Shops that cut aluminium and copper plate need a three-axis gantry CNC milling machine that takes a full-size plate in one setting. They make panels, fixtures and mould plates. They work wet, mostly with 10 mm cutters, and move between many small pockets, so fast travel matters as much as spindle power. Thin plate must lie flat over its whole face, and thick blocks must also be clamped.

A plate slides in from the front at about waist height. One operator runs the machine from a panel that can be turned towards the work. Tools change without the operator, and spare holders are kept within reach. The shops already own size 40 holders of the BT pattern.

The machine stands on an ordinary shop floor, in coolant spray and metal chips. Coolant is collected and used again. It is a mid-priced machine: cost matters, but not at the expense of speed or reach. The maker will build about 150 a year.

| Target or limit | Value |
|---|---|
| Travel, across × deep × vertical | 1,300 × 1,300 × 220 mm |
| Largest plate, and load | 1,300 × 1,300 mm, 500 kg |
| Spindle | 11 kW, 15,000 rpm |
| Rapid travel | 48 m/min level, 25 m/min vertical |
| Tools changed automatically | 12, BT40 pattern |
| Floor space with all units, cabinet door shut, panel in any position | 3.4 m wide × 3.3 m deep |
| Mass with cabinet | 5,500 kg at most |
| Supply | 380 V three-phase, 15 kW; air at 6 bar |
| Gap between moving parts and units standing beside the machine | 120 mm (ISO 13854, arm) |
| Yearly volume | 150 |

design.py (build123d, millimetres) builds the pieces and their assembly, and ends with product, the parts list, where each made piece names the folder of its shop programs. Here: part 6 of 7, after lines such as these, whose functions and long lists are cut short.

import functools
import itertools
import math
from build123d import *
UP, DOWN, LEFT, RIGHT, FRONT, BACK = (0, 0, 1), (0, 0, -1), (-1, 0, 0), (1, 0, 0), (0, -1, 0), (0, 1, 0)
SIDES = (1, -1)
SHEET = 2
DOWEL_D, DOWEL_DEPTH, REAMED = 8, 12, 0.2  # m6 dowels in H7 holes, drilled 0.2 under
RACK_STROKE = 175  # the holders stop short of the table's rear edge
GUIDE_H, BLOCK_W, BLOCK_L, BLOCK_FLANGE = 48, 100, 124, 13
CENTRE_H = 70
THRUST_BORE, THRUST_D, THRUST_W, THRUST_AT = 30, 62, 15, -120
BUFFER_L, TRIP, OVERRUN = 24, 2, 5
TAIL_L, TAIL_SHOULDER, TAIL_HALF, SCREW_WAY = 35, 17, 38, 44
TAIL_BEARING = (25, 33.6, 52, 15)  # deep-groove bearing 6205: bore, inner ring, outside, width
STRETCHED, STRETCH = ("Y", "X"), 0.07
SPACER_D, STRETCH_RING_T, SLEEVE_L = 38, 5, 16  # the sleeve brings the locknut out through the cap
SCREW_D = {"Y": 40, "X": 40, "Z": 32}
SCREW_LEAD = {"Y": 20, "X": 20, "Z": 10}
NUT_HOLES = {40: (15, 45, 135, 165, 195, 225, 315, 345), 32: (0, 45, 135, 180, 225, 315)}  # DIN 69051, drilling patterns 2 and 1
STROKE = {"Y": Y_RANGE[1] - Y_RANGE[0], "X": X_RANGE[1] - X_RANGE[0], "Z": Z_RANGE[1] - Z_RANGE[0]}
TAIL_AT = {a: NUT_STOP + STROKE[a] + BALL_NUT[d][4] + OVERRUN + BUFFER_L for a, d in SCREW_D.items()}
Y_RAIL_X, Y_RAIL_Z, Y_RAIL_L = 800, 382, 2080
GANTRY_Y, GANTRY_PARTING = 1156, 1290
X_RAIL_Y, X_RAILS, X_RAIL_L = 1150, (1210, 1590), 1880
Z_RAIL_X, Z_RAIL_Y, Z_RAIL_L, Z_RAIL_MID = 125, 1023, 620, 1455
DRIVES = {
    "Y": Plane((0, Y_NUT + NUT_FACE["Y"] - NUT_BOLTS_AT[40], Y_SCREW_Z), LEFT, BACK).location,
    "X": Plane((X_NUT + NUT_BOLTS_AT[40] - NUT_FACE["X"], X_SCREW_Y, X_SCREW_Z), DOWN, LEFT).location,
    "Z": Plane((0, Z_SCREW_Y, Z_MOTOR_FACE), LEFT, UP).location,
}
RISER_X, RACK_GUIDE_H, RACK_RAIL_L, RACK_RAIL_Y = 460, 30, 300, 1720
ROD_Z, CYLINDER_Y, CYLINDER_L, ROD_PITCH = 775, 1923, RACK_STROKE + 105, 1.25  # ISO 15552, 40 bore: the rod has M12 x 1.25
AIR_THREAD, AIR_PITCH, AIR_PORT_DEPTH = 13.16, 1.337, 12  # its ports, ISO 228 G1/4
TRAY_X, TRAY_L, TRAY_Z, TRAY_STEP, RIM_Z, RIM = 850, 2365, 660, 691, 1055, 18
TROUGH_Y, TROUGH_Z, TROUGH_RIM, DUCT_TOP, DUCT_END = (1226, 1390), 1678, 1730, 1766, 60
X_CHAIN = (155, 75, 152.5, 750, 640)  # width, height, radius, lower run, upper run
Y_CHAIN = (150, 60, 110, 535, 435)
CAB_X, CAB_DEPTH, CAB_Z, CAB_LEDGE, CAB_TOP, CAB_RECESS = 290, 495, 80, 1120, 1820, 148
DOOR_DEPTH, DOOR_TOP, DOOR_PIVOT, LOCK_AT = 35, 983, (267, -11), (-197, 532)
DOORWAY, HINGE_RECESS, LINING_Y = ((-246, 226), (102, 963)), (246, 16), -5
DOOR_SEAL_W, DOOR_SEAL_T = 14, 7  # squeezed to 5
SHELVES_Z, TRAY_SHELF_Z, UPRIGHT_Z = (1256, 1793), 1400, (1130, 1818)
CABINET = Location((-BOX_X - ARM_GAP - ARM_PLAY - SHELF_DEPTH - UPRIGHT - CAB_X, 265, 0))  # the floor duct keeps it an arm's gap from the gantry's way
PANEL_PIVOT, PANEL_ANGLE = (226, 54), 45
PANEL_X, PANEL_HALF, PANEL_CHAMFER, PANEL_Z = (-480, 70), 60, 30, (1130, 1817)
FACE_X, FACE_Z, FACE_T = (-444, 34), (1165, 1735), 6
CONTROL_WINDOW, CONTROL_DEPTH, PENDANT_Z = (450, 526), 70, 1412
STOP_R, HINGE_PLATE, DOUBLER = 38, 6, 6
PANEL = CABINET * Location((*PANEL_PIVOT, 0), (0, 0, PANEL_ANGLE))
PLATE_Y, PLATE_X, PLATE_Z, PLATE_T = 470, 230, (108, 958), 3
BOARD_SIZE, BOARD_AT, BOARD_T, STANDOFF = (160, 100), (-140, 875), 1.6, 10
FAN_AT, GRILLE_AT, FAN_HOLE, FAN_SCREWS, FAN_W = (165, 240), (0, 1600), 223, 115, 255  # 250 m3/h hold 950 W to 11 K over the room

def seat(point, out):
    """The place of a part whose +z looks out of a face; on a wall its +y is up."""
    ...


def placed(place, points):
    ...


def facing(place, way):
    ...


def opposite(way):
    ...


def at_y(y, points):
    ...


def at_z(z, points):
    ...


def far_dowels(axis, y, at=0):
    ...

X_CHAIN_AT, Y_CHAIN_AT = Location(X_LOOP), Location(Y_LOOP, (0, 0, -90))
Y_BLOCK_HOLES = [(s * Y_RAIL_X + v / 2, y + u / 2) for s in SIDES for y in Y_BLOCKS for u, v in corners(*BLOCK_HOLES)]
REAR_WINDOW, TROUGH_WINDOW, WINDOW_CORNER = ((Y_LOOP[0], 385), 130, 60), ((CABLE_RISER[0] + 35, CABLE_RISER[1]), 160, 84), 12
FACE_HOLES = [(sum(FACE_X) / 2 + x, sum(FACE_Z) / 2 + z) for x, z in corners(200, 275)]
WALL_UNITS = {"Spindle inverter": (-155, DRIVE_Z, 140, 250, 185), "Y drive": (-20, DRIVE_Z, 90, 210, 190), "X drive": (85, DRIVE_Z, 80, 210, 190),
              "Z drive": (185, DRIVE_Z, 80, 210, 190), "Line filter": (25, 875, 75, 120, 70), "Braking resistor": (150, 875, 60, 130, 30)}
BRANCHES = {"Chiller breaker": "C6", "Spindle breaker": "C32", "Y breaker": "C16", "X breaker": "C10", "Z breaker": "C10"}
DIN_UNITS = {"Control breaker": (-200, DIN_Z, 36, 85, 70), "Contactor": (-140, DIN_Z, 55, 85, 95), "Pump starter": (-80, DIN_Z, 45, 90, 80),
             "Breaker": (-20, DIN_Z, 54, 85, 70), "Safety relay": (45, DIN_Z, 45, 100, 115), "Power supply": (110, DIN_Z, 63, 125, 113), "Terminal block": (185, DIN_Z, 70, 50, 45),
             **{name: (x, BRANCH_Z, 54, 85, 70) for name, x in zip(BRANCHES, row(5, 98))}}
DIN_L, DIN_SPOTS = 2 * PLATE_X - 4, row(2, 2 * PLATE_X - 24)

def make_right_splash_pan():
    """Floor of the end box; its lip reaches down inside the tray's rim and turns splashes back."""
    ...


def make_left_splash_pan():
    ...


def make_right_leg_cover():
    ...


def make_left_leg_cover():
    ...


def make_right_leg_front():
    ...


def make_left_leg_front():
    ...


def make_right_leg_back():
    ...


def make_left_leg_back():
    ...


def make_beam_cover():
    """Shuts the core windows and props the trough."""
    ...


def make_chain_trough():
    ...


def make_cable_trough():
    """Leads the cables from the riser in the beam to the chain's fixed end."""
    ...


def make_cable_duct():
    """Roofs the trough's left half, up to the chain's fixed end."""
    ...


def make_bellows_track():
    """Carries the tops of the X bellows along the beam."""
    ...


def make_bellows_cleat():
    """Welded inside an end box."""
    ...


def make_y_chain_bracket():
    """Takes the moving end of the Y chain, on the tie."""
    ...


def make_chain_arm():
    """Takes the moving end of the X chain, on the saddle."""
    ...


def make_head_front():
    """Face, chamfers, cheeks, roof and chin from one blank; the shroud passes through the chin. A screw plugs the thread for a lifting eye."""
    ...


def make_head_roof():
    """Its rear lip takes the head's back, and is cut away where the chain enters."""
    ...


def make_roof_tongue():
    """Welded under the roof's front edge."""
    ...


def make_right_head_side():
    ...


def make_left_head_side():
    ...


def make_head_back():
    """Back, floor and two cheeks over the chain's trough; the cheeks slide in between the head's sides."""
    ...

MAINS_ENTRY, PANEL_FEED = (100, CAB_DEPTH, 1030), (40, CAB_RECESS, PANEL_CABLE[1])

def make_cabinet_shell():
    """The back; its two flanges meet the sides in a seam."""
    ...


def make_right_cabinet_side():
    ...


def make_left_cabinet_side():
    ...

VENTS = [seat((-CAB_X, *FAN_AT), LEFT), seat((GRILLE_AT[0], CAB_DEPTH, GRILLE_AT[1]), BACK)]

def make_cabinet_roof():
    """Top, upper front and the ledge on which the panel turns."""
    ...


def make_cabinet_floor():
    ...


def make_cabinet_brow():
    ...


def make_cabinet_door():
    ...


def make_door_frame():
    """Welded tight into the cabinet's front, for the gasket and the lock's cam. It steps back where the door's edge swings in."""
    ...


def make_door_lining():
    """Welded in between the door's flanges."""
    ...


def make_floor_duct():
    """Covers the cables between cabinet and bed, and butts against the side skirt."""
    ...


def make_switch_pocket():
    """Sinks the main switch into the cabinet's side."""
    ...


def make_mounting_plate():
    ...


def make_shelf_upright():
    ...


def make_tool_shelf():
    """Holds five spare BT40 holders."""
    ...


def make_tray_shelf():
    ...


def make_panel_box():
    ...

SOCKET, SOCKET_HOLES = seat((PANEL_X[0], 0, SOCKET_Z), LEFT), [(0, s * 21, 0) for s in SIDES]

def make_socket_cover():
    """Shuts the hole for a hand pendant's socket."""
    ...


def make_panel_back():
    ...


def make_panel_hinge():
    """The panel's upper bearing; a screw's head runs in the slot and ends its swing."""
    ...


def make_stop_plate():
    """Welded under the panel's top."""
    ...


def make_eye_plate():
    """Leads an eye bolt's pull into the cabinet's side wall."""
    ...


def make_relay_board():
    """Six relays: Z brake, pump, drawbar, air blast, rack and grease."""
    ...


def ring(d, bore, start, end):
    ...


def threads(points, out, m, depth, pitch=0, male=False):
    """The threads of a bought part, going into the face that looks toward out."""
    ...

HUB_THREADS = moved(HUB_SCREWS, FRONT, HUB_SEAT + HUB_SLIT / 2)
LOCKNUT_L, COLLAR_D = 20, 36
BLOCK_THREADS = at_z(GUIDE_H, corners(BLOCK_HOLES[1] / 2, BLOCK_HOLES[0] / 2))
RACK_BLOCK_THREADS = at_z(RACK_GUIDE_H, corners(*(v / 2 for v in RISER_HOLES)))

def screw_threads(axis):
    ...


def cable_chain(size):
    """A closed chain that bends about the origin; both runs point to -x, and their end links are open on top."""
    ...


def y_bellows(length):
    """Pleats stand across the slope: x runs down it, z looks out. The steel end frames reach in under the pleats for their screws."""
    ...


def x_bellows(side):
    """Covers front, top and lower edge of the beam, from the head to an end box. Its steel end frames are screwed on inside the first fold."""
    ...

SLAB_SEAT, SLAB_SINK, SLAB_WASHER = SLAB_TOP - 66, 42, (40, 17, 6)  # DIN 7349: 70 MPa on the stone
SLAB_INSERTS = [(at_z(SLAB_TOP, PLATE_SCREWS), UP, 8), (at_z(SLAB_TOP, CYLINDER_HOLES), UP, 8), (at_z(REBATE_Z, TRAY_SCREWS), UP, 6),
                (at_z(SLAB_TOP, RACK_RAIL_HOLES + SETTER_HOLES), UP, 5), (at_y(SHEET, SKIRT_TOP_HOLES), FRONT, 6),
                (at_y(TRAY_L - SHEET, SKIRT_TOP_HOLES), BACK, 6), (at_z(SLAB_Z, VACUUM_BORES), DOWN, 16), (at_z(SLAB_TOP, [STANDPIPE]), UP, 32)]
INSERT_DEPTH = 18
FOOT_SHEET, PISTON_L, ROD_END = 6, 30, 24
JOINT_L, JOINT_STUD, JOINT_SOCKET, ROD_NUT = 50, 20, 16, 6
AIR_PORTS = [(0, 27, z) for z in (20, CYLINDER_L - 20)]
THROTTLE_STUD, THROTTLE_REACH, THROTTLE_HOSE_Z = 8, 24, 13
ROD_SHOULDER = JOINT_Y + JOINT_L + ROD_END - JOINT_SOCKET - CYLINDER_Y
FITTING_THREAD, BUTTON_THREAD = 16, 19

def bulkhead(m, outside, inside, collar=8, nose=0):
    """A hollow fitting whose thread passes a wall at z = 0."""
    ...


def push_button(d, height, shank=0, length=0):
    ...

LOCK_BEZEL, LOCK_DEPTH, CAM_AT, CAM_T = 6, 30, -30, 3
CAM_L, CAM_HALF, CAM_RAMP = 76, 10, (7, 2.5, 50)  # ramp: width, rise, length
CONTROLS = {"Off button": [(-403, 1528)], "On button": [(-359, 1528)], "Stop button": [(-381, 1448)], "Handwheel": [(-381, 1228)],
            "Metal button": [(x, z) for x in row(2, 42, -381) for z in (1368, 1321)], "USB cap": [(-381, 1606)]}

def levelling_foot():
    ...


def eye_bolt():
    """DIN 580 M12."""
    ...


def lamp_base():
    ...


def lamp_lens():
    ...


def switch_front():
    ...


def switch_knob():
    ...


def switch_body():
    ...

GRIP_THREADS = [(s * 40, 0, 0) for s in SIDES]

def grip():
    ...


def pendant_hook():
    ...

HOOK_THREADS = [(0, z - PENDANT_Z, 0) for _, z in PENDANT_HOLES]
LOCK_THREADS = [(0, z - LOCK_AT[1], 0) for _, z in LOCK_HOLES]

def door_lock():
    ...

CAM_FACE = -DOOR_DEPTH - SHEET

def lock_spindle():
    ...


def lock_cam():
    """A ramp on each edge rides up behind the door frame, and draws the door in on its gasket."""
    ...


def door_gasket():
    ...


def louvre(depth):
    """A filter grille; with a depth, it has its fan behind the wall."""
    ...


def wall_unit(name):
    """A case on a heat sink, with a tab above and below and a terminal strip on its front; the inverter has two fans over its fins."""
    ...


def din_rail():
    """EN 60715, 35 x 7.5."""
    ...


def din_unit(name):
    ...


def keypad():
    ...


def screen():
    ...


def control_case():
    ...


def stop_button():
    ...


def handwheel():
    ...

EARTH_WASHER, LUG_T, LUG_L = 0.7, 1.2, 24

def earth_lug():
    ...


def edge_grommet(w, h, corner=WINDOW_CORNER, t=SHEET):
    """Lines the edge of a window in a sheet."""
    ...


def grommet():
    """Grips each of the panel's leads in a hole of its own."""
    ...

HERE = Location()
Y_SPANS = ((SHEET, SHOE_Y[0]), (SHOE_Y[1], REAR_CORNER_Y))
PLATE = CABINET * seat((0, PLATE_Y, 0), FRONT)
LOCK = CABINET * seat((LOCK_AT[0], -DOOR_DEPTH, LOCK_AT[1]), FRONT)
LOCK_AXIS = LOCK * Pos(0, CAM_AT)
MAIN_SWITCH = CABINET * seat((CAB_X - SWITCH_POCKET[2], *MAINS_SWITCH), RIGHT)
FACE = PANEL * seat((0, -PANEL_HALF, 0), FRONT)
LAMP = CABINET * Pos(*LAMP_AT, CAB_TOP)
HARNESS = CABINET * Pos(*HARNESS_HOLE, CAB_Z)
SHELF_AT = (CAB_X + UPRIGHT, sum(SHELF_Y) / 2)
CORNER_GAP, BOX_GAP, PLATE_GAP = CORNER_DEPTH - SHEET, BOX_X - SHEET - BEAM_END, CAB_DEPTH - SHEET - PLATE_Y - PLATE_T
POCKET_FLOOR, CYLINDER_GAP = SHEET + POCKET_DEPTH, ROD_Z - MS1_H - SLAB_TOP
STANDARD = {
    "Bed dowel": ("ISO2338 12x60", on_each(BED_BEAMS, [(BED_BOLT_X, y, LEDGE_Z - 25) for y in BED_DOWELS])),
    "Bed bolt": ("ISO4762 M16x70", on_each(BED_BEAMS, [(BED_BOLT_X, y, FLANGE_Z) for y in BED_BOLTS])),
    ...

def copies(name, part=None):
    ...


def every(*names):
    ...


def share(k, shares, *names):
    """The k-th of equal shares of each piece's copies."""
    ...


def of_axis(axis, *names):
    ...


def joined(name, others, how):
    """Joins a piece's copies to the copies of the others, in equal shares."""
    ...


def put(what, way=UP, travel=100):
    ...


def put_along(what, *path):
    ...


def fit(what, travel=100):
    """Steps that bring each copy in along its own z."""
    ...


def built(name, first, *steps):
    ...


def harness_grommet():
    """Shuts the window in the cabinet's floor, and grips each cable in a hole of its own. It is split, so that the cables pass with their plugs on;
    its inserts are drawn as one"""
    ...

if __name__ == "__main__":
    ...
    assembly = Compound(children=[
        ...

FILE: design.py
        HERE * make_right_splash_pan(),  # Right splash pan-1
        HERE * make_left_splash_pan(),  # Left splash pan-1
        HERE * make_right_leg_cover(),  # Right leg cover-1
        HERE * make_left_leg_cover(),  # Left leg cover-1
        HERE * make_right_leg_front(),  # Right leg front-1
        HERE * make_left_leg_front(),  # Left leg front-1
        HERE * make_right_leg_back(),  # Right leg back-1
        HERE * make_left_leg_back(),  # Left leg back-1
        HERE * make_beam_cover(),  # Beam cover-1
        HERE * make_chain_trough(),  # Chain trough-1
        HERE * make_cable_trough(),  # Cable trough-1
        HERE * make_cable_duct(),  # Cable duct-1
        *copies("Bellows track", make_bellows_track()),  # Bellows track
        HERE * make_y_chain_bracket(),  # Y chain bracket-1
        HERE * make_chain_arm(),  # Chain arm-1
        *copies("End box spacer", ring(14, 6.4, 0, BOX_GAP)),  # End box spacer
        Y_CHAIN_AT * cable_chain(Y_CHAIN),  # Y chain-1
        X_CHAIN_AT * cable_chain(X_CHAIN),  # X chain-1
        *copies("Front Y bellows", y_bellows(Y_SPANS[0][1] - Y_SPANS[0][0])),  # Front Y bellows
        *copies("Rear Y bellows", y_bellows(Y_SPANS[1][1] - Y_SPANS[1][0])),  # Rear Y bellows
        HERE * x_bellows(1),  # Right X bellows-1
        HERE * x_bellows(-1),  # Left X bellows-1
        HERE * make_head_front(),  # Head front-1
        HERE * make_head_roof(),  # Head roof-1
        HERE * make_roof_tongue(),  # Roof tongue-1
        HERE * make_right_head_side(),  # Right head side-1
        HERE * make_left_head_side(),  # Left head side-1
        HERE * make_head_back(),  # Head back-1
        CABINET * make_cabinet_shell(),  # Cabinet shell-1
        CABINET * make_right_cabinet_side(),  # Right cabinet side-1
        CABINET * make_left_cabinet_side(),  # Left cabinet side-1
        PANEL * SOCKET * make_socket_cover(),  # Socket cover-1
        CABINET * make_cabinet_roof(),  # Cabinet roof-1
        CABINET * make_cabinet_floor(),  # Cabinet floor-1
        CABINET * make_cabinet_brow(),  # Cabinet brow-1
        CABINET * make_cabinet_door(),  # Cabinet door-1
        CABINET * make_door_frame(),  # Door frame-1
        CABINET * make_door_lining(),  # Door lining-1
        CABINET * door_gasket(),  # Door gasket-1
        CABINET * make_floor_duct(),  # Floor duct-1
        CABINET * make_switch_pocket(),  # Switch pocket-1
        CABINET * make_mounting_plate(),  # Mounting plate-1
        *copies("Shelf upright", make_shelf_upright()),  # Shelf upright
        *copies("Tool shelf", make_tool_shelf()),  # Tool shelf
        CABINET * Location((*SHELF_AT, TRAY_SHELF_Z), (180, 0, 0)) * make_tray_shelf(),  # Tray shelf-1
        *copies("Cabinet foot", levelling_foot()),  # Cabinet foot
        *copies("Eye bolt", eye_bolt()),  # Eye bolt
        *copies("Grip", grip()),  # Grip
        LAMP * lamp_base(),  # Lamp base-1
        LAMP * lamp_lens(),  # Lamp lens-1
        MAIN_SWITCH * switch_front(),  # Main switch front-1
        MAIN_SWITCH * switch_knob(),  # Main switch knob-1
        MAIN_SWITCH * switch_body(),  # Main switch-1
        CABINET * VENTS[0] * louvre(95),  # Filter fan-1
        CABINET * VENTS[1] * louvre(0),  # Outlet grille-1
        CABINET * seat(MAINS_ENTRY, BACK) * bulkhead(32, 34, 14, nose=34),  # Mains gland-1
        CABINET * seat(MAINS_ENTRY, BACK) * ring(42, 32, -SHEET - 7, -SHEET),  # Mains gland nut-1
        LOCK * door_lock(),  # Door lock-1
        LOCK_AXIS * lock_spindle(),  # Lock spindle-1
        LOCK_AXIS * lock_cam(),  # Lock cam-1
        *copies("Plate spacer", ring(12, 6.4, 0, PLATE_GAP)),  # Plate spacer
        *copies("DIN rail", din_rail()),  # DIN rail
        PLATE * Pos(*BOARD_AT, STANDOFF - PLATE_T) * make_relay_board(),  # Relay board-1
        *copies("Spindle inverter", wall_unit("Spindle inverter")),  # Spindle inverter
        *copies("Y drive", wall_unit("Y drive")),  # Y drive
        *copies("X drive", wall_unit("X drive")),  # X drive
        *copies("Z drive", wall_unit("Z drive")),  # Z drive
        *copies("Line filter", wall_unit("Line filter")),  # Line filter
        *copies("Braking resistor", wall_unit("Braking resistor")),  # Braking resistor
        *copies("Power supply", din_unit("Power supply")),  # Power supply
        *copies("Safety relay", din_unit("Safety relay")),  # Safety relay
        *copies("Control breaker", din_unit("Control breaker")),  # Control breaker
        *copies("Contactor", din_unit("Contactor")),  # Contactor
        *copies("Pump starter", din_unit("Pump starter")),  # Pump starter
        *copies("Breaker", din_unit("Breaker")),  # Breaker
        *copies("Terminal block", din_unit("Terminal block")),  # Terminal block
        *copies("Chiller breaker", din_unit("Chiller breaker")),  # Chiller breaker
        *copies("Spindle breaker", din_unit("Spindle breaker")),  # Spindle breaker
        *copies("Y breaker", din_unit("Y breaker")),  # Y breaker
        *copies("X breaker", din_unit("X breaker")),  # X breaker
        *copies("Z breaker", din_unit("Z breaker")),  # Z breaker
        PANEL * make_panel_box(),  # Panel box-1
        PANEL * Pos(0, 0, PANEL_Z[1] - SHEET - DOUBLER) * make_stop_plate(),  # Stop plate-1
        *copies("Eye plate", make_eye_plate()),  # Eye plate
        PANEL * make_panel_back(),  # Panel back-1
        CABINET * Pos(*PANEL_PIVOT, CAB_TOP) * make_panel_hinge(),  # Panel hinge-1
        PANEL * ring(50, 10.2, CAB_LEDGE, PANEL_Z[0]),  # Thrust washer-1
        PANEL * ring(50, 10.2, PANEL_Z[1], CAB_TOP),  # Friction washer-1
        *copies("Grommet", grommet()),  # Grommet
        HARNESS * harness_grommet(),  # Harness grommet-1
        seat(at_y(TRAY_L, REAR_WINDOW[:1])[0], BACK) * edge_grommet(*REAR_WINDOW[1:]),  # Rear grommet-1
        Pos(*TROUGH_WINDOW[0], TROUGH_Z) * edge_grommet(*TROUGH_WINDOW[1:]),  # Trough grommet-1
        *copies("Earth washer", ring(11, 6.4, 0, EARTH_WASHER)),  # Earth washer
        *copies("Earth lug", earth_lug()),  # Earth lug
        PANEL * seat((PANEL_X[0], 0, PENDANT_Z), LEFT) * pendant_hook(),  # Pendant hook-1
        FACE * control_case(),  # Control-1
        FACE * screen(),  # Screen-1
        FACE * keypad(),  # Keypad-1
        *copies("Off button", push_button(30, 8)),  # Off button
        *copies("On button", push_button(30, 8)),  # On button
        *copies("Stop button", stop_button()),  # Stop button
        *copies("Handwheel", handwheel()),  # Handwheel
        *copies("Metal button", push_button(24, 4)),  # Metal button
        *copies("USB cap", push_button(34, 7)),  # USB cap
        *copies("Bed dowel"),  # Bed dowel
        *copies("Bed bolt"),  # Bed bolt
        *copies("Levelling bolt"),  # Levelling bolt
        *copies("Levelling nut"),  # Levelling nut
        *copies("Post bolt"),  # Post bolt
        *copies("Slab bolt"),  # Slab bolt
        *copies("Table screw"),  # Table screw
        *copies("Port plug"),  # Port plug
        *copies("Y rail screw"),  # Y rail screw
        *copies("X rail screw"),  # X rail screw
        *copies("Z rail screw"),  # Z rail screw
        *copies("Y block screw"),  # Y block screw
        *copies("X block screw"),  # X block screw
        *copies("Z block screw"),  # Z block screw
        *copies("Y nut bolt"),  # Y nut bolt
        *copies("X nut bolt"),  # X nut bolt
        *copies("Z nut bolt"),  # Z nut bolt
        *copies("Ball nut screw"),  # Ball nut screw
        *copies("Drive bolt"),  # Drive bolt
        *copies("Bracket dowel"),  # Bracket dowel
        *copies("Drive dowel"),  # Drive dowel
        *copies("Cap screw"),  # Cap screw
        *copies("Coupling screw"),  # Coupling screw
        *copies("Motor screw"),  # Motor screw
        *copies("Limit switch screw"),  # Limit switch screw
        *copies("Slow-down switch screw"),  # Slow-down switch screw
        *copies("Manifold screw"),  # Manifold screw
        *copies("Y chain screw"),  # Y chain screw
        *copies("X chain screw"),  # X chain screw
        *copies("Chain bracket screw"),  # Chain bracket screw
        *copies("Chain arm screw"),  # Chain arm screw
        *copies("Clamp bolt"),  # Clamp bolt
        *copies("Clamp dowel"),  # Clamp dowel
        *copies("Pinch screw"),  # Pinch screw
        *copies("Rack rail screw"),  # Rack rail screw
        *copies("Riser screw"),  # Riser screw
        *copies("Bar screw"),  # Bar screw
        *copies("Fork screw"),  # Fork screw
        *copies("Guard screw"),  # Guard screw
        *copies("Cylinder screw"),  # Cylinder screw
        *copies("Setter screw"),  # Setter screw
        *copies("Tray screw"),  # Tray screw
        *copies("Sill screw"),  # Sill screw
        *copies("Sill nut"),  # Sill nut
        *copies("Flap screw"),  # Flap screw
        *copies("Flap nut"),  # Flap nut
        *copies("Latch nut"),  # Latch nut
        *copies("Latch screw"),  # Latch screw
        *copies("Front skirt screw"),  # Front skirt screw
        *copies("Side skirt screw"),  # Side skirt screw
        *copies("Rear panel screw"),  # Rear panel screw
        *copies("Corner screw"),  # Corner screw
        *copies("Corner stud"),  # Corner stud
        *copies("Corner nut"),  # Corner nut
        *copies("Vacuum coupling nut"),  # Vacuum coupling nut
        *copies("Oil coupling nut"),  # Oil coupling nut
        *copies("Service nut"),  # Service nut
        *copies("Service screw"),  # Service screw
        *copies("Pump nut"),  # Pump nut
        *copies("Pump screw"),  # Pump screw
        *copies("Drain cock nut"),  # Drain cock nut
        *copies("Y bellows nut"),  # Y bellows nut
        *copies("Y bellows screw"),  # Y bellows screw
        *copies("X bellows nut"),  # X bellows nut
        *copies("Bellows cleat", make_bellows_cleat()),  # Bellows cleat
        *copies("X bellows screw"),  # X bellows screw
        *copies("End box screw"),  # End box screw
        *copies("Leg cover screw"),  # Leg cover screw
        *copies("Beam cover screw"),  # Beam cover screw
        *copies("Trough screw"),  # Trough screw
        *copies("Trough nut"),  # Trough nut
        *copies("Duct nut"),  # Duct nut
        *copies("Duct screw"),  # Duct screw
        *copies("Hood screw"),  # Hood screw
        *copies("Head front nut"),  # Head front nut
        *copies("Head front screw"),  # Head front screw
        *copies("Head back nut"),  # Head back nut
        *copies("Head back screw"),  # Head back screw
        *copies("Cheek nut"),  # Cheek nut
        *copies("Cheek screw"),  # Cheek screw
        *copies("Roof nut"),  # Roof nut
        *copies("Roof screw"),  # Roof screw
        *copies("Lifting nut"),  # Lifting nut
        *copies("Lifting screw"),  # Lifting screw
        *copies("Shroud screw"),  # Shroud screw
        *copies("Switch plate screw"),  # Switch plate screw
        *copies("Nozzle nut"),  # Nozzle nut
        *copies("Foot nut"),  # Foot nut
        *copies("Foot lock nut"),  # Foot lock nut
        *copies("Floor duct nut"),  # Floor duct nut
        *copies("Floor duct screw"),  # Floor duct screw
        *copies("Earth stud"),  # Earth stud
        *copies("Earth nut"),  # Earth nut
        *copies("Earth screw"),  # Earth screw
        *copies("Eye nut"),  # Eye nut
        *copies("Lamp nut"),  # Lamp nut
        *copies("Plate stud"),  # Plate stud
        *copies("Plate nut"),  # Plate nut
        *copies("Unit screw"),  # Unit screw
        *copies("Board standoff"),  # Board standoff
        *copies("Board screw"),  # Board screw
        *copies("Vent screw"),  # Vent screw
        *copies("Grip screw"),  # Grip screw
        *copies("Door washer"),  # Door washer
        *copies("Lower door pivot"),  # Lower door pivot
        *copies("Door pivot nut"),  # Door pivot nut
        *copies("Upper door pivot"),  # Upper door pivot
        *copies("Lock screw"),  # Lock screw
        *copies("Cam screw"),  # Cam screw
        *copies("Hinge plate nut"),  # Hinge plate nut
        *copies("Hinge plate screw"),  # Hinge plate screw
        *copies("Panel pivot"),  # Panel pivot
        *copies("Panel pivot nut"),  # Panel pivot nut
        *copies("Panel stop"),  # Panel stop
        *copies("Control screw"),  # Control screw
        *copies("Hook screw"),  # Hook screw
        *copies("Socket cover screw"),  # Socket cover screw
        *copies("Panel back nut"),  # Panel back nut
        *copies("Panel back screw"),  # Panel back screw
    ])

    IRON, STEEL, STAINLESS, ALUMINIUM = "cast iron", "steel DC01", "stainless steel 304", "aluminium 6061-T6"
    WHITE, DARK, RED, BRUSHED = "#d9d9d9 paint", "#333333 paint", "#b3262c paint", "stainless steel"
    both_hands = lambda *names: [f"{side} {name}" for name in names for side in ("Right", "Left")]
    MADE = [
        (IRON, "grey paint", ["Bed beam", "Bed frame", "Table post", "Gantry", "Saddle", "Z slide", "Spindle clamp", "Motor bracket", "Thrust block"]),
        (IRON, "blackened steel", ["Tail block", "Nut bracket", "Z nut bracket"]),
        ("steel C45", "blackened steel", ["Foot pad", "Bearing cap"]),
        (ALUMINIUM, "black anodised aluminium", ["Vacuum plate"]),
        (ALUMINIUM, "aluminium", ["Rack bar", "Rack riser"]),
        (STAINLESS, BRUSHED, [*both_hands("tray side", "tray tail", "leg cover", "leg front", "leg back"), "Tray front", "Tray rear", "Tray sill", "Flap", "Flap jamb", "Bellows guide",
                              "Bellows rail", "Bellows track", "Drain spout", "Tank", "Tank screen", "Tank lid", "Tank leg", "Rack guard", "Shroud", "Button plate", "Rocker plate", "Socket cover"]),
        (STAINLESS, WHITE, [*both_hands("end box", "splash pan", "head side"), "Head front", "Head roof", "Roof tongue", "Head back", "Bellows cleat"]),
        (STEEL, WHITE, ["Beam cover", "Chain trough", "Cable trough", "Cable duct", "Cabinet shell", *both_hands("cabinet side"), "Cabinet roof", "Cabinet brow", "Door frame",
                        "Switch pocket", "Tool shelf", "Tray shelf"]),
        ("mild steel S235", WHITE, ["Cabinet floor", "Shelf upright", "Eye plate"]),
        ("mild steel S235", RED, ["Stop plate"]),
        (STEEL, DARK, [*both_hands("rear corner"), "Front skirt", "Port pocket", "Side skirt", "Bellows ledge", "Rear panel", "Cabinet door", "Door lining", "Floor duct"]),
        (STEEL, RED, [*both_hands("corner"), "Panel box", "Panel back"]),
        ("mild steel S235", DARK, ["Y chain bracket", "Chain arm", "Panel hinge"]),
        ("galvanised steel DX51D", "zinc steel", ["Mounting plate"]),
        ("FR4", "green plastic", ["Relay board"]),
    ]

    def bought(label, material="steel", finish=None, grams=None, **more):
        return {"bought": label, "material": material, "finish": finish or material, **({"grams": grams} if grams else {}), **more}

    def electric(label, grams, finish="black plastic", **more):
        return bought(label, "ABS", finish, grams, **more)

    def fitting(label, m, inside, material="brass", pitch=0):
        return bought(label, material, "chrome", threads=threads([(0, 0, 0)], UP, m, inside, pitch, True))

    def drive_units(axis, watts, grams, brake=""):
        servo = f"AC servo motor 130 flange 400 V {watts} W, absolute encoder{brake}"
        screw = f"ball screw {SCREW_D[axis]} x {SCREW_LEAD[axis]} C3 for {STROKE[axis]} stroke, with preloaded nut"
        return {f"{axis} servo": bought(servo, "aluminium", "black paint", 0.72 * grams), f"{axis} rotor": bought(servo, grams=0.28 * grams),
                f"{axis} ball screw": bought(screw, threads=screw_threads(axis)), f"{axis} ball nut": bought(screw),
                f"{axis} block": bought("roller guide block size 35, flanged", grams=1750, threads=threads(BLOCK_THREADS, UP, 10, BLOCK_FLANGE))}

    CONTROL = "CNC control 24 V 60 W with 15 inch screen, keyboard, handwheel and stop button"
    SPINDLE_UNIT = "motor spindle 150 mm 380 V 11 kW 15000 rpm, NBT40 (no drive keys), oil cooled, with air drawbar and air seal"
    AIR_CYLINDER = f"air cylinder ISO 15552 40 x {RACK_STROKE} with MS1 feet and reed switches"
    THRUST, TAIL = "ball screw support bearing 30 x 62 x 15, 60 degrees, sealed", "deep-groove ball bearing 6205-2RS, 25 x 52 x 15"
    CHAIN = dict(material="PA6", finish="#2e2e2e plastic", flexible=True)
    BELLOWS, HOLDER = dict(material="fabric", finish="#1e1e1e plastic"), bought("tool holder NBT40-SK16 (no drive slots) with pull stud and 10 mm end mill")
    BOUGHT = {
        **drive_units("Y", 3800, 14400), **drive_units("X", 2000, 8000), **drive_units("Z", 1500, 9500, ", 24 V holding brake"),
        **{f"{a} rail": bought(f"roller guide rail size 35 x {length}") for a, length in (("Y", Y_RAIL_L), ("X", X_RAIL_L), ("Z", Z_RAIL_L))},
        "Thrust inner ring": bought(THRUST, grams=90), "Thrust outer ring": bought(THRUST, grams=135),
        "Tail inner ring": bought(TAIL, grams=45), "Tail outer ring": bought(TAIL, grams=85),
        "Stretch ring": bought(f"bearing spacer {THRUST_BORE} x {SPACER_D} x {STRETCH_RING_T}, hardened, ground at assembly for {STRETCH} of stretch"),
        "Locknut sleeve": bought(f"bearing spacer {THRUST_BORE} x {SPACER_D} x {SLEEVE_L}, hardened, faces ground"),
        **{name: bought(f"precision locknut M{m}x1.5", finish="blackened steel", threads=threads([(0, 0, 0)], DOWN, m, LOCKNUT_L, 1.5))
           for name, m in (("Thrust locknut", THRUST_BORE), ("Tail locknut", TAIL_BEARING[0]))},
        "Coupling": bought("high-torque disc coupling 58 x 69, 70 N m, with clamp hubs, bores 20 and 22 with keyways", "aluminium", threads=threads(HUB_THREADS, BACK, 6, 16)),
        "Buffer": bought(f"polyurethane ring buffer 60 x 45 x {BUFFER_L}", "rubber", "yellow rubber"),
        "Z buffer": bought(f"polyurethane ring buffer 50 x 37 x {BUFFER_L}", "rubber", "yellow rubber"),
        **dict.fromkeys(("Limit switch", "Slow-down switch"), electric("inductive proximity switch 24 V, 5 mm range, normally closed", 60, "yellow plastic")),
        "Grease manifold": bought("grease metering manifold, 10 ports, spare ones plugged", "brass"),
        "Sensor box": electric("sensor distribution box 24 V, 4 ports", 120),
        "Slab": bought("granite surface plate 1372 x 2361 x 120, rebated, with bonded inserts", "granite", "#2b2b2d paint", 1046000,
                       threads=[t for points, out, m in SLAB_INSERTS for t in threads(points, out, m, INSERT_DEPTH)]),
        "Slab washer": bought("heavy washer DIN 7349 17 x 40 x 6", finish="zinc steel"), "Port seal": bought("NBR cord 3 mm, spliced to a ring", "rubber NBR", "black rubber"),
        "Port strainer": bought("screw-in strainer M12, 0.3 mm gauze", STAINLESS, threads=threads([(0, 0, 0)], UP, 12, 12, male=True)),
        "Slab plug": bought(f"hole plug {SLAB_SINK} x 15", "ABS", "black plastic"), "Flap lip": bought("self-adhesive EPDM strip 23 x 2", "rubber", "black rubber"),
        "Spindle": bought(SPINDLE_UNIT, finish="chrome", grams=37000), "Spindle shaft": bought(SPINDLE_UNIT, grams=8000),
        "Tool holder": HOLDER, "Stored holder": HOLDER,
        "Tool fork": bought("tool fork for BT40", "PA6", "#4a4a4a plastic"),
        "Tray gasket": bought("frame gasket NBR 2.4 thick, strip 32 and 38 wide with vulcanised corners", "rubber NBR", "black rubber"),
        "Tray sealant": bought("polyurethane joint sealant, coolant-proof, from the cartridge", "rubber PU", "black rubber"),
        "Tray washer": bought("bonded sealing washer 6.4 x 18 x 2", STAINLESS, BRUSHED),
        "Drain cock": fitting("bulkhead ball cock M16 with seal", FITTING_THREAD, 14, STAINLESS),
        "Nozzle": fitting("ball nozzle M12, 5 mm jet", 12, 22, STAINLESS),
        "Release button": bought("push button 19 mm 24 V, green ring lamp", STAINLESS, "#19a37c plastic", 25, threads=threads([(0, 0, 0)], UP, BUTTON_THREAD, 14, 1, True)),
        "Release button nut": bought("ring nut M19x1", "brass", threads=threads([(0, 0, 0)], UP, BUTTON_THREAD, 4, 1)),
        "Air blast switch": electric("rocker switch 24 V, snap-in for 19 x 13", 5),
        "Rack rail": bought(f"ball guide rail size 20 x {RACK_RAIL_L}, hard-chromed", finish="chrome"),
        "Rack block": bought("ball guide block size 20, hard-chromed", finish="chrome", grams=300, threads=threads(RACK_BLOCK_THREADS, UP, 5, 8)),
        "Rack cylinder": bought(AIR_CYLINDER, "aluminium", grams=1450, threads=threads(AIR_PORTS, BACK, AIR_THREAD, AIR_PORT_DEPTH, AIR_PITCH)),
        "Rack throttle": fitting("meter-out throttle elbow G1/4 with seal, for 6 mm hose", AIR_THREAD, THROTTLE_STUD, pitch=AIR_PITCH),
        "Piston rod": bought(AIR_CYLINDER, finish="chrome", grams=500, threads=threads([(0, 0, ROD_SHOULDER)], UP, 12, ROD_END, ROD_PITCH, True)),
        "Rod joint": bought("floating joint M12x1.25", STAINLESS, threads=threads([(0, 0, 0)], UP, 12, JOINT_STUD, ROD_PITCH, True) + threads([(0, 0, JOINT_L)], UP, 12, JOINT_SOCKET + 3, ROD_PITCH)),
        "Cylinder spacer": bought(f"spacer 8.4 x 16 x {CYLINDER_GAP}", STAINLESS, BRUSHED),
        "Rod nut": bought("thin nut M12x1.25", STAINLESS, threads=threads([(0, 0, 0)], DOWN, 12, ROD_NUT, ROD_PITCH)),
        "Tool setter": bought("tool length setter 24 V, IP67", STAINLESS, "chrome", 250),
        "Standpipe": fitting("cable gland M32", 32, 14), "Mains gland": fitting("cable gland M32", 32, 14),
        "Mains gland nut": bought("gland nut M32x1.5", "brass", threads=threads([(0, 0, -SHEET)], UP, 32, 7)),
        "Vacuum stem": fitting("hose stem M16 for 10 mm hose", FITTING_THREAD, 12),
        "Vacuum coupling": fitting("bulkhead quick coupling M16", FITTING_THREAD, 22), "Oil coupling": fitting("bulkhead quick coupling M16", FITTING_THREAD, 22),
        "Sill leaf": bought("butt hinge 66 x 60", STAINLESS, "chrome"), "Flap leaf": bought("butt hinge 66 x 60", STAINLESS, "chrome"),
        "Latch": bought("corner bolt with wing knob and detent", STAINLESS, "chrome"), "Latch bolt": bought("corner bolt with wing knob and detent", STAINLESS, "chrome"),
        "Corner spacer": bought(f"spacer 6.4 x 12 x {CORNER_GAP}"), "Plate spacer": bought(f"spacer 6.4 x 12 x {PLATE_GAP}"), "End box spacer": bought(f"spacer 6.4 x 14 x {BOX_GAP}"),
        "Grease pump": electric("grease pump 24 V 28 W with 0.7 l reservoir", 1800),
        "Air regulator": bought("filter regulator G1/4 with pressure switch", "aluminium", grams=700),
        "Valve bank": electric("solenoid valve bank 24 V 3 x 3 W", 900),
        "Dump valve": electric("solenoid dump valve G1/4 24 V 3 W with soft start, vents when off", 450),
        "Oil chiller": bought("spindle oil chiller 380 V 1100 W, 2 kW of cooling, with pump, 15 l tank and flow switch", finish="#d9d9d9 paint", grams=55000),
        "Coolant pump": bought("multistage immersion coolant pump 380 V 750 W, 30 l/min at 3.5 bar, with 0.5 mm suction strainer", "aluminium", "grey paint", 13000),
        "Y chain": bought("closed cable chain 150 x 60, radius 110, with strain-relief combs", grams=3600, **CHAIN), "X chain": bought("closed cable chain 155 x 75, radius 150, with strain-relief combs", grams=5800, **CHAIN),
        "Front Y bellows": bought("flat way bellows 280 x 25 with stiffeners and end frames, 1900 open", grams=900, **BELLOWS), "Rear Y bellows": bought("flat way bellows 280 x 25 with stiffeners and end frames, 1780 open", grams=850, **BELLOWS),
        **{name: bought("way bellows, C section 620 x 160 with stiffeners and end frames, 1720 open", grams=2600, **BELLOWS) for name in both_hands("X bellows")},
        "Cabinet foot": bought("levelling foot M12 x 86", finish="chrome", threads=threads([(0, 0, CAB_Z + 20)], UP, 12, CAB_Z, male=True)),
        "Eye bolt": fitting("eye bolt DIN 580 M12", 12, 20, "steel"),
        "Grip": bought("pull handle 96", "zinc", "chrome", threads=threads(GRIP_THREADS, DOWN, 4, 6)),
        "Lamp base": electric("LED signal lamp 24 V 3 W", 120, "#c9ccd2 plastic", threads=threads([(0, 0, 0)], UP, FITTING_THREAD, 14, male=True)),
        "Lamp lens": electric("LED signal lamp 24 V 3 W", 110, "#f5a800 plastic"),
        "Main switch front": electric("isolator handle, red on yellow", 40, "#d9a400 plastic", threads=threads([(0, 0, 0)], UP, 22, 14, 1.5, True)),
        "Main switch knob": electric("isolator handle, red on yellow", 30, "#c81414 plastic"),
        "Main switch": electric("isolator switch 3 pole 400 V 63 A", 220, threads=threads([(0, 0, -SHEET)], UP, 22, 14, 1.5)),
        "Filter fan": electric("filter fan 255, 24 V 40 W, 250 m3/h, IP54", 2000, "light grey plastic"), "Outlet grille": electric("outlet filter grille 255, IP54", 450, "light grey plastic"),
        "Door gasket": bought(f"self-adhesive soft semi-closed-cell EPDM foam strip {DOOR_SEAL_W} x {DOOR_SEAL_T}, 5 kPa at most when half squeezed", "foam", "black rubber"),
        "Door lock": bought("flush cabinet lock with quarter-turn detent", "zinc", "chrome", 260, threads=threads(LOCK_THREADS, DOWN, 4, LOCK_BEZEL - 1)),
        "Lock spindle": bought("flush cabinet lock with quarter-turn detent", "zinc", "chrome", threads=threads([(0, 0, CAM_FACE - CAM_T)], DOWN, 5, 12)),
        "Lock cam": bought(f"cam tongue {CAM_L} with lead-in ramps, for an 8 mm square", finish="zinc steel"),
        "DIN rail": bought(f"DIN rail 35 x 7.5 x {DIN_L}", finish="zinc steel"),
        "Spindle inverter": bought("spindle inverter 380 V 11 kW 25 A with safe torque off, heat sink and two fans", "aluminium", "black paint", 4800),
        **{f"{a} drive": electric(f"servo drive 380 V {watts} W, {amps} A peak, with quick stop, brake resistor and safe torque off", 2700) for a, watts, amps in (("Y", 5000, 42), ("X", 3000, 30), ("Z", 2000, 21))},
        "Line filter": bought("line filter 3 x 400 V 50 A", "aluminium", grams=1200), "Braking resistor": bought("braking resistor 40 ohm 300 W with thermal switch", "aluminium", grams=500),
        "Power supply": electric("power supply 380 V to 24 V 10 A", 1000, "aluminium"), "Safety relay": electric("two-channel safety relay 24 V with instant and 0 to 5 s delayed contacts", 350, "yellow plastic"),
        "Contactor": electric("contactor 3 pole 50 A, 24 V coil", 800), "Pump starter": electric("motor starter 380 V 2 A with overload and short-circuit release, 24 V coil", 400, "light grey plastic"),
        "Breaker": electric("circuit breaker 3 pole D40", 380, "white plastic"), "Control breaker": electric("circuit breaker 2 pole C6", 250, "white plastic"),
        **{name: electric(f"circuit breaker 3 pole {rating}", 380, "white plastic") for name, rating in BRANCHES.items()},
        "Terminal block": electric("two-tier terminal strip, 40 ways with earth", 260, "grey plastic"),
        "Thrust washer": bought("thrust washer 10 x 50 x 10", "acetal (POM)", "black plastic"), "Friction washer": bought("friction washer 10 x 50 x 3", "PA6", "black plastic"),
        **{name: bought(label, "rubber", "black rubber") for name, label in (
            ("Grommet", "strain-relief grommet for five cables in a 40 hole"), ("Harness grommet", "split cable entry frame with strain relief, for a 170 x 130 window"),
            ("Rear grommet", "edge grommet for a 130 x 60 window"), ("Trough grommet", "edge grommet for a 160 x 84 window"))},
        "Earth washer": bought("toothed lock washer DIN 6798 A 6.4", finish="zinc steel"), "Earth lug": bought("crimp ring lug M6, 6 mm2", "copper", "zinc steel"),
        "Pendant hook": bought("pendant hook", "zinc", "chrome", threads=threads(HOOK_THREADS, DOWN, 4, 7)),
        "Control": electric(CONTROL, 6500, "#242424 plastic", threads=threads(at_z(0, FACE_HOLES), DOWN, 4, FACE_T - 1)),
        **{name: electric(CONTROL, grams, finish) for name, grams, finish in (
            ("Screen", 330, "#101010 plastic"), ("Keypad", 250, "white plastic"), ("Off button", 20, "red plastic"), ("On button", 20, "green plastic"),
            ("Stop button", 50, "#f02808 plastic"), ("Handwheel", 200, "aluminium"), ("Metal button", 15, "chrome"), ("USB cap", 15, "chrome"))},
    }
    BLACK_SCREWS = ("Front skirt screw", "Side skirt screw", "Rear panel screw", "Corner screw", "End box screw", "Levelling bolt", "Levelling nut")
    WET_SCREWS = ("Table screw", "Port plug", "Tray screw", "Sill screw", "Drain cock nut", "Flap screw", "Latch screw", "Rack rail screw", "Riser screw", "Bar screw", "Fork screw",
                  "Guard screw", "Cylinder screw", "Setter screw", "Shroud screw", "Switch plate screw", "Nozzle nut", "Pump screw")
    # Clinch nuts that go into stainless sheet are the hardened kind made for it, as they must be harder than the sheet
    HARD_NUTS = ("Sill nut", "Flap nut", "Latch nut", "Pump nut", "Y bellows nut", "X bellows nut", "Head front nut", "Head back nut", "Cheek nut", "Roof nut", "Lifting nut")
    SCREW_FINISH = {**dict.fromkeys(BLACK_SCREWS, {"finish": "blackened steel"}), **dict.fromkeys(WET_SCREWS, {"material": STAINLESS, "finish": BRUSHED}),
                    **{name: {"material": "stainless steel 420", "finish": BRUSHED} for name in HARD_NUTS}}
    CONTROL_PARTS = ["Control", "Screen", "Keypad", *CONTROLS]

    def stator_side(axis):
        return [f"{axis} servo-1", *of_axis(axis, "Motor bracket", "Bearing cap", "Thrust block", "Tail block", "Thrust outer ring", "Tail outer ring", "Drive bolt", "Cap screw", "Motor screw",
                                            "Bracket dowel", "Drive dowel", "Limit switch", "Limit switch screw", "Slow-down switch", "Slow-down switch screw"),
                *buffers(axis), *every(f"{axis} rail", f"{axis} rail screw")]

    def rotor_side(axis):
        return every(f"{axis} rotor", f"{axis} ball screw") + of_axis(axis, "Coupling", "Coupling screw", "Thrust inner ring", "Tail inner ring", "Stretch ring", "Locknut sleeve",
                                                                      "Thrust locknut", "Tail locknut")

    def nut_side(axis):
        return [nut_bracket_of(axis), *every(f"{axis} ball nut", f"{axis} nut bolt", f"{axis} block", f"{axis} block screw"), *nut_screws(axis)]

    def nut_screws(axis):
        owners = [a for a in DRIVES for _ in NUT_HOLES[SCREW_D[a]]]
        return [screw for screw, owner in zip(every("Ball nut screw"), owners) if owner == axis]

    def buffers(axis):
        return share(list(DRIVES).index(axis), 2, "Buffer") or every("Z buffer")

    def nut_bracket_of(axis):
        return every("Nut bracket", "Z nut bracket")[list(DRIVES).index(axis)]

    def drive_steps(axis):
        """The drive is built up on its screw, and set on its thrust or tail block's dowels as one; the motor bracket is brought in line with the rails, bolted and pinned.
        On a long screw the far locknut is slack meanwhile, and the bracket is set STRETCH further out than the screw puts it. The nut then draws that gap shut;
        a dial on the screw's end shows the stretch, and the stretch ring is ground to correct it."""
        far, mine = TAIL_AT[axis] + 100, lambda *names: of_axis(axis, *names)
        pairs = [list(rings) for rings in zip(mine("Thrust inner ring"), mine("Thrust outer ring"))]
        caps, cap_screws, locknuts = map(mine, ("Bearing cap", "Cap screw", "Thrust locknut"))
        motor, tail, out = (facing(DRIVES[axis], way) for way in (UP, DOWN, BACK))
        if axis in STRETCHED:
            far_end = [put(mine("Thrust block"), tail, 150), put(mine("Stretch ring"), tail), *[put(rings, tail) for rings in pairs[2:]],
                       put(caps[1:], tail), *fit(cap_screws[4:], 40), put(mine("Locknut sleeve"), tail), put(locknuts[1:], tail)]
        else:
            far_end = [put(mine("Tail block"), tail), put(mine("Tail inner ring", "Tail outer ring"), tail), put(mine("Tail locknut"), tail)]
        return [built(f"{axis} drive unit", every(f"{axis} ball screw", f"{axis} ball nut"), put([nut_bracket_of(axis)], motor, far), *fit(nut_screws(axis), far),
                      put(buffers(axis)[:1], motor, 150), put(caps[:1], motor, 150), *[put(rings, motor) for rings in pairs[:2]],
                      put(locknuts[:1], motor), put(mine("Motor bracket"), motor, 150), *fit(cap_screws[:4], 40), put(mine("Coupling"), motor, 120),
                      put(every(f"{axis} servo", f"{axis} rotor"), motor), *fit(mine("Motor screw"), 300), *fit(mine("Coupling screw")),
                      put(buffers(axis)[1:], tail), *far_end),
                *fit(mine("Drive dowel")), put([f"@{axis} drive unit"], out, 300), *fit(mine("Drive bolt"), 200), *fit(mine("Bracket dowel"), 200)]

    def guide_steps(axis, out, along, length):
        count = len(every(f"{axis} block")) // 2
        return [put(f"{axis} rail", out), *fit(f"{axis} rail screw"), *[put(share(k, count, f"{axis} block"), along, length) for k in range(count)],
                put(of_axis(axis, "Limit switch", "Slow-down switch"), out), *fit(of_axis(axis, "Limit switch screw", "Slow-down switch screw"))]

    def y_block_screws(end):
        return [screw for screw, (_, y) in zip(every("Y block screw"), Y_BLOCK_HOLES) if end * (y - GANTRY_Y) > 0]

    def foot_steps(foot, lock_nut):
        """Each lock nut is run onto its foot before the foot is screwed in."""
        return [step for copy, nut in zip(every(foot), every(lock_nut)) for step in (built(copy.lower(), copy, put([nut])), put([f"@{copy.lower()}"], DOWN, 120))]

    BELLOWS_HOSTS = ("Front skirt", "Front skirt", *both_hands("leg front", "leg back", "rear corner"))

    def bellows_nuts(*hosts):
        return [nut for nut, host, _ in joined("Y bellows nut", BELLOWS_HOSTS, "press") if host in every(*hosts)]

    def leg_cover_steps(side, way):
        return [built(f"{side} leg", f"{side} leg cover-1", put(f"{side} leg front", opposite(way)), put(f"{side} leg back", opposite(way)),
                      *fit(bellows_nuts(f"{side} leg front", f"{side} leg back"), 30)), put([f"@{side} leg"], way, 300)]

    def end_box_steps(side):
        return [built(f"{side} box", f"{side} end box-1", put(f"{side} splash pan", DOWN), *fit(share(side == "Left", 2, "Bellows cleat"), 30)),
                put_along([f"@{side} box"], (0, -670, 0), (0, 0, 1100))]

    FACE_OUT, PANEL_OUT = facing(FACE, UP), facing(PANEL, BACK)
    BY_THE_DOOR = ((0, 0, -300), (0, -500, 0))
    BED_ORDER = [
        {"put": ["Bed beam-1"]}, put(["Bed beam-2"], LEFT), put("Bed frame", UP, 400), *fit("Bed bolt"), *fit("Bed dowel"),
        *foot_steps("Levelling bolt", "Levelling nut"), put("Foot pad", DOWN), *guide_steps("Y", UP, FRONT, Y_RAIL_L),
        put(["Earth washer-3"]), put(["Earth lug-3"]), *fit("Earth screw"),
        put("Table post"), *fit("Post bolt", 350), *drive_steps("Y"), put("Y chain", UP, 400), *fit(share(0, 2, "Y chain screw")),
        put("Gantry", UP, 300), *[put_along(y_block_screws(s), (0, 0, 60), (0, s * 1200, 0)) for s in SIDES],
        *fit("Y nut bolt"), put("Y chain bracket", LEFT, 200), *fit("Chain bracket screw", 30), *fit(share(1, 2, "Y chain screw")),
        put(["Grease manifold-1"], FRONT), *fit(share(0, 3, "Manifold screw")),
        put_along("Slab", (0, 0, 5), (0, -2600, 0)), put("Slab washer"), *fit("Slab bolt", 150), put("Slab plug"), *fit("Vacuum stem", 50),
        built("right wall", "Right tray side-1", *fit(share(1, 2, "Latch nut"))),
        built("tray", "Tray front-1", *fit(share(0, 2, "Latch nut")), *fit("Sill nut"), put(["@right wall"], BACK), put("Left tray side", BACK),
              put(every(*both_hands("tray tail")), BACK), put("Tray rear", BACK), put("Tray sill"), put("Flap jamb", BACK),
              put("Bellows guide", DOWN), put("Bellows rail", DOWN), put("Drain spout", DOWN)),
        put_along("Tray gasket", (0, 0, 35), (0, 2800, 0)), put_along(["@tray"], (0, 0, 35), (0, 2800, 0)), put("Tray washer"), *fit("Tray screw"),
        {"put": every("Tray sealant"), "in_place": "poured"}, put("Standpipe"),
        put("Port seal"), put(["Vacuum plate-1"]), put(["Vacuum plate-2"]), *fit("Table screw"), *fit(every("Port plug", "Port strainer")), put("Tool setter"), *fit("Setter screw"),
        put("Rack rail"), *fit("Rack rail screw"), put("Rack block", BACK, 200), put(every("Rack riser")[:2]), *fit("Riser screw", 150),
        built("cylinder", every("Rack cylinder", "Piston rod"), *fit("Rack throttle"), put("Rod nut", FRONT), put("Rod joint", FRONT), put(["Rack riser-3"], FRONT)),
        put("Cylinder spacer"), put(["@cylinder"], UP, 400), *fit("Cylinder screw"),
        put("Rack bar", UP, 200), *fit("Bar screw"), put("Tool fork"), *fit("Fork screw"), put("Rack guard", BACK), *fit("Guard screw", 30), put("Stored holder", FRONT),
    ]
    HEAD_ORDER = [
        *guide_steps("X", FRONT, LEFT, X_RAIL_L + 200), *drive_steps("X"), put("Saddle", FRONT), *fit("X block screw"), *fit("X nut bolt"),
        put(["Grease manifold-2", "Sensor box-1"], FRONT), *fit(share(1, 3, "Manifold screw") + share(2, 3, "Manifold screw")),
        *guide_steps("Z", FRONT, UP, Z_RAIL_L), *drive_steps("Z"),
        built("carrier", "Z slide-1", put("Spindle clamp", FRONT), *fit("Clamp bolt"), *fit("Clamp dowel")), put(["@carrier"], FRONT, 200), *fit("Z block screw"), *fit("Z nut bolt"),
        put(every("Spindle", "Spindle shaft"), UP, 1100), *fit("Pinch screw", 150), put("Tool holder", DOWN, 120),
        built("shroud", "Shroud-1", *fit("Nozzle"), *fit("Nozzle nut"), put(every("Button plate", "Rocker plate"), FRONT), *fit("Switch plate screw"),
              put(every("Release button", "Air blast switch"), FRONT), put("Release button nut", BACK)), put(["@shroud"], FRONT, 300), *fit("Shroud screw"),
        put("Beam cover", BACK), *fit("Beam cover screw"), built("trough", "Chain trough-1", *fit("Trough nut")), put(["@trough"], UP, 200),
        built("duct floor", "Cable trough-1", *fit("Duct nut"), put("Trough grommet")), put(["@duct floor"], UP, 200), put("Bellows track", UP, 200), *fit("Trough screw", 200),
        put("Chain arm", UP, 200), *fit("Chain arm screw", 30), put("X chain", RIGHT, 1200), *fit("X chain screw"), put("Cable duct", UP, 150), *fit("Duct screw"),
        built("hood", "Head roof-1", put("Roof tongue", DOWN), put("Right head side", RIGHT), put("Left head side", LEFT),
              *fit(every("Roof nut", "Head front nut", "Head back nut", "X bellows nut"))),
        put(["@hood"], FRONT, 800), *fit("Hood screw"), built("back", "Head back-1", *fit("Cheek nut")), put(["@back"], BACK, 300), *fit(every("Head back screw", "Cheek screw")),
        built("face", "Head front-1", *fit("Lifting nut"), *fit("Lifting screw")), put(["@face"], FRONT, 400), *fit(every("Head front screw", "Roof screw")),
    ]
    COVER_ORDER = [
        *leg_cover_steps("Right", RIGHT), *leg_cover_steps("Left", LEFT), *fit("Leg cover screw"),
        put("Right X bellows", RIGHT, 1000), put("Left X bellows", LEFT, 1000), *fit("End box spacer"),
        *end_box_steps("Right"), *end_box_steps("Left"), *fit("End box screw"), *fit("X bellows screw", 9),
        built("front", "Front skirt-1", put("Port pocket", BACK), *fit(bellows_nuts("Front skirt")), *fit("Vacuum coupling"), *fit("Vacuum coupling nut"), *fit("Corner spacer"),
              put(every(*both_hands("corner")), FRONT), put("Corner stud", FRONT), *fit("Corner nut")), put(["@front"], FRONT), *fit("Front skirt screw"), *fit("Corner screw"),
        *[step for k, way in enumerate((RIGHT, LEFT), 1) for step in (built(f"skirt {k}", f"Side skirt-{k}", put([f"Bellows ledge-{k}"], opposite(way))), put([f"@skirt {k}"], way))],
        *fit("Side skirt screw"),
        built("rear", "Rear panel-1", put(every(*both_hands("rear corner")), FRONT), *fit(bellows_nuts(*both_hands("rear corner")), 30), *fit("Service nut"), put("Rear grommet", BACK),
              *fit("Oil coupling"), *fit("Oil coupling nut")),
        put(["@rear"], BACK, 200), *fit("Rear panel screw"), put(every("Grease pump", "Air regulator", "Dump valve", "Valve bank"), BACK), *fit("Service screw", 200),
        *fit(every("Front Y bellows", "Rear Y bellows")), *fit("Y bellows screw", 30),
        built("flap", "Flap-1", *fit("Flap nut"), put(every("Sill leaf", "Flap leaf"), FRONT), *fit("Flap screw")), put(["@flap"], FRONT), *fit("Sill screw"),
        put_along("Flap lip", (0, 60, 0), (0, 0, 500)),
        put(every("Latch", "Latch bolt"), RIGHT, 200), *fit("Latch screw"),
        built("lid", "Tank lid-1", *fit("Pump nut")),
        built("tank", "Tank-1", put("Tank leg", DOWN), put("Drain cock", BACK), *fit("Drain cock nut"), put(["@lid"]), put("Tank screen"), put("Coolant pump", UP, 250), *fit("Pump screw", 250)),
        put(["@tank"], BACK, 300), put("Oil chiller", LEFT),
    ]
    CABINET_ORDER = [
        built("plate", "Mounting plate-1", put("Board standoff", BACK), put("Relay board", FRONT), *fit("Board screw"), put(every(*WALL_UNITS, "DIN rail"), FRONT), *fit("Unit screw", 200),
              put(every(*DIN_UNITS), FRONT, 20)),
        built("door", "Cabinet door-1", put("Door lining", BACK), put("Door gasket", BACK), put(every("Door lock", "Lock spindle"), FRONT), *fit("Lock screw"), put("Lock cam", BACK), *fit("Cam screw"),
              put(["Earth stud-2"]), *[put_along([f"Earth {name}-2"], (0, 0, -40), (0, 100, 0)) for name in ("washer", "lug", "nut")]),
        built("panel", "Panel box-1", *fit("Panel back nut", 30), put_along("Stop plate", (0, 0, -60), Vector(PANEL_OUT) * 200),
              *fit("Panel stop"), put("Pendant hook", facing(PANEL, LEFT)), *fit("Hook screw"), put("Socket cover", facing(PANEL, LEFT)), *fit("Socket cover screw"),
              put(every(*CONTROL_PARTS), FACE_OUT), *fit("Control screw", 150)),
        built("roof", "Cabinet roof-1", put("Eye plate", DOWN), *fit("Eye nut"), *fit("Hinge plate nut")), built("brow", "Cabinet brow-1", *fit("Door pivot nut")),
        built("floor duct", "Floor duct-1", *fit("Floor duct nut", 30)),
        built("cabinet", "Cabinet floor-1", *fit("Foot nut"), *foot_steps("Cabinet foot", "Foot lock nut"),
              put("Cabinet shell"), put(every(*both_hands("cabinet side"))), put("Door frame", FRONT), put("Switch pocket", LEFT), put(["@roof"]),
              put(["@brow"], FRONT), put("Shelf upright", RIGHT), put(every("Tool shelf", "Tray shelf"), RIGHT),
              put_along("Harness grommet", (0, 0, 150), (0, -500, 0)), put(["@floor duct"], DOWN), put_along("Floor duct screw", (0, 0, 150), (-100, 0, 0), (0, -500, 0)),
              put("Mains gland", BACK), put_along("Mains gland nut", (0, -200, 0), *BY_THE_DOOR), put(every("Lamp base", "Lamp lens")), put_along("Lamp nut", (0, 0, -700), *BY_THE_DOOR),
              put([*every("Plate stud"), "Earth stud-1"], BACK),
              *[put_along([f"Earth {name}-1"], (0, -200, 0), *BY_THE_DOOR) for name in ("washer", "lug", "nut")],
              put("Plate spacer", FRONT), put_along(["@plate"], (0, -30, 0), (sum(DOORWAY[0]) / 2, 0, 0), (0, -570, 0)), *fit("Plate nut"),
              put(every("Main switch front", "Main switch knob"), RIGHT), put_along("Main switch", (-100, 0, 0), *BY_THE_DOOR), *fit("Grip"),
              put_along("Grip screw", (-120, 0, 0), (0, -500, 0)), *fit("Eye bolt"),
              *fit(["Grommet-1"]), put("Thrust washer"), put(["@panel"], FRONT, 300), put("Friction washer"), put("Panel hinge"), *fit("Hinge plate screw"),
              put_along(["Panel pivot-1"], (0, 0, -50), (-100, 0, 0), *BY_THE_DOOR), *fit(["Panel pivot-2"]), *fit("Panel pivot nut", 30),
              put_along("Panel back", Vector(PANEL_OUT) * 3, Vector(facing(PANEL, LEFT)) * 700), *fit("Panel back screw", 20), *fit(["Grommet-2"], 20),
              put("Door washer"), put_along(["@door"], (40, 0, 0), (0, -200, 0)), *fit("Lower door pivot", 30),
              put_along("Upper door pivot", (0, 0, 60), (-DOOR_PIVOT[0], 260, 0), (0, 0, GRILLE_AT[1] - DOOR_TOP - 66), (0, 400, 0)),
              put("Filter fan", LEFT), put("Outlet grille", BACK), *fit("Vent screw")),
        put(["@cabinet"], FRONT),
    ]

    def slide(name, on, moves, at, axis, travel):
        return {"name": name, "type": "slide", "on": on, "moves": moves, "at": list(at), "axis": list(axis), "range": list(travel)}

    def hinge(name, on, moves, place, **more):
        return {"name": name, "type": "hinge", "on": on, "moves": moves, "at": list(place.position), "axis": list(facing(place, UP)), **more}

    def thrust(axis, newton_metres):
        return round(2000 * math.pi * newton_metres * 0.9 / SCREW_LEAD[axis], -1)

    def dowel_pair(axis, place):
        """A thrust or tail block's two dowel holes, or those under it: reamed in one set-up, and held close to each other. place is the block's, in the piece."""
        (first, second), (face,) = (placed(place, points) for points in (far_dowels(axis, -CENTRE_H), [(0, -CENTRE_H, -TAIL_L / 2)]))
        return {"datums": [list(face), list(first)], "features": [{"at": list(at), "d": DOWEL_D, "size": "H7", "position": 0.02} for at in (first, second)]}

    CARRIERS = {"Y": "frame", "X": "gantry", "Z": "saddle"}
    DRIVE_BASES = ("Bed frame", "Gantry", "Saddle")
    MOTOR_TORQUE, RAPID = {"Y": 15, "X": 7.7, "Z": 6}, {"Y": 800, "X": 800, "Z": 417}
    Y_BELLOWS, X_BELLOWS = every("Front Y bellows", "Rear Y bellows"), every(*both_hands("X bellows"))

    product = {
        "name": "MD1313 gantry mill",
        "yearly": 150,
        "pieces": {
            **{name: {"folder": name.lower().replace(" ", "_"), "material": material, "finish": finish} for material, finish, names in MADE for name in names},
            **{name: {"bought": label, **SCREW_FINISH.get(name, {})} for name, (label, _) in STANDARD.items()},
            **BOUGHT,
        },
        "bodies": {
            "frame": ["Bed frame-1"],
            "gantry": [*nut_side("Y"), *stator_side("X"), *Y_BELLOWS, *every("Y bellows nut")[4:12], *every("Y bellows screw")[4:12], *share(1, 2, "X bellows screw"),
                       "Grease manifold-1", *share(0, 3, "Manifold screw"), *share(1, 2, "Y chain screw"), *share(0, 2, "X chain screw"),
                       *every("Gantry", "Y chain", "Y chain bracket", "Chain bracket screw", *both_hands("end box", "splash pan", "leg cover", "leg front", "leg back"), "End box spacer",
                              "End box screw", "Leg cover screw", "Beam cover", "Beam cover screw", "Chain trough", "Cable trough", "Trough grommet", "Trough screw", "Trough nut", "Cable duct",
                              "Duct nut", "Duct screw", "Bellows track", "Bellows cleat")],
            "saddle": [*nut_side("X"), *stator_side("Z"), *X_BELLOWS, *share(0, 2, "X bellows screw"), "Grease manifold-2", *every("Manifold screw")[2:], *share(1, 2, "X chain screw"),
                       *every("Saddle", "Sensor box", "X chain", "Chain arm", "Chain arm screw", "Head roof", *both_hands("head side"), "Head front", "Head back", "Hood screw",
                              "Head front nut", "Head front screw", "Head back nut", "Head back screw", "X bellows nut", "Cheek nut", "Cheek screw",
                              "Roof tongue", "Roof nut", "Roof screw", "Lifting nut", "Lifting screw")],
            "slide": [*nut_side("Z"), *every("Z slide", "Spindle clamp", "Clamp bolt", "Clamp dowel", "Pinch screw", "Spindle", "Shroud", "Shroud screw", "Nozzle", "Nozzle nut", "Button plate",
                                             "Rocker plate", "Switch plate screw", "Release button", "Release button nut", "Air blast switch")],
            **{f"{axis} screw": rotor_side(axis) for axis in DRIVES},
            "spindle": every("Spindle shaft", "Tool holder"),
            "rack": every("Rack bar", "Rack block", "Rack riser", "Riser screw", "Bar screw", "Tool fork", "Fork screw", "Stored holder", "Rack guard", "Guard screw", "Piston rod", "Rod joint", "Rod nut"),
            "flap": every("Flap", "Flap lip", "Flap leaf", "Flap nut", "Flap screw"),
            "bolt": ["Latch bolt-1"],
            "door": every("Cabinet door", "Door lining", "Door gasket", "Door lock", "Lock screw") + [f"Earth {name}-2" for name in ("stud", "washer", "lug", "nut")],
            "cam": every("Lock spindle", "Lock cam", "Cam screw"),
            "panel": every("Panel box", "Panel back", "Panel back nut", "Panel back screw", "Panel stop", "Stop plate", "Panel pivot", "Panel pivot nut", "Friction washer",
                           "Pendant hook", "Hook screw", "Socket cover", "Socket cover screw", "Control screw", *CONTROL_PARTS) + ["Grommet-2"],
        },
        "joins": [
            *joined("Bed dowel", "Bed beam", "press"), *joined("Levelling bolt", "Foot pad", "rests"),
            *[join for dowel in ("Bracket dowel", "Drive dowel") for join in joined(dowel, DRIVE_BASES, "press")], *joined("Clamp dowel", "Z slide", "press"),
            *[[coupling, f"{axis} {shaft}-1", "clamp"] for axis, coupling in zip(DRIVES, every("Coupling")) for shaft in ("ball screw", "rotor")],
            *[[buffer, host, "glue"] for axis in DRIVES for buffer, host in zip(buffers(axis), of_axis(axis, "Bearing cap")[:1] + of_axis(axis, "Thrust block", "Tail block"))],
            *joined("Spindle clamp", "Spindle", "clamp"), *joined("Stored holder", every("Tool fork")[1:], "snap"),
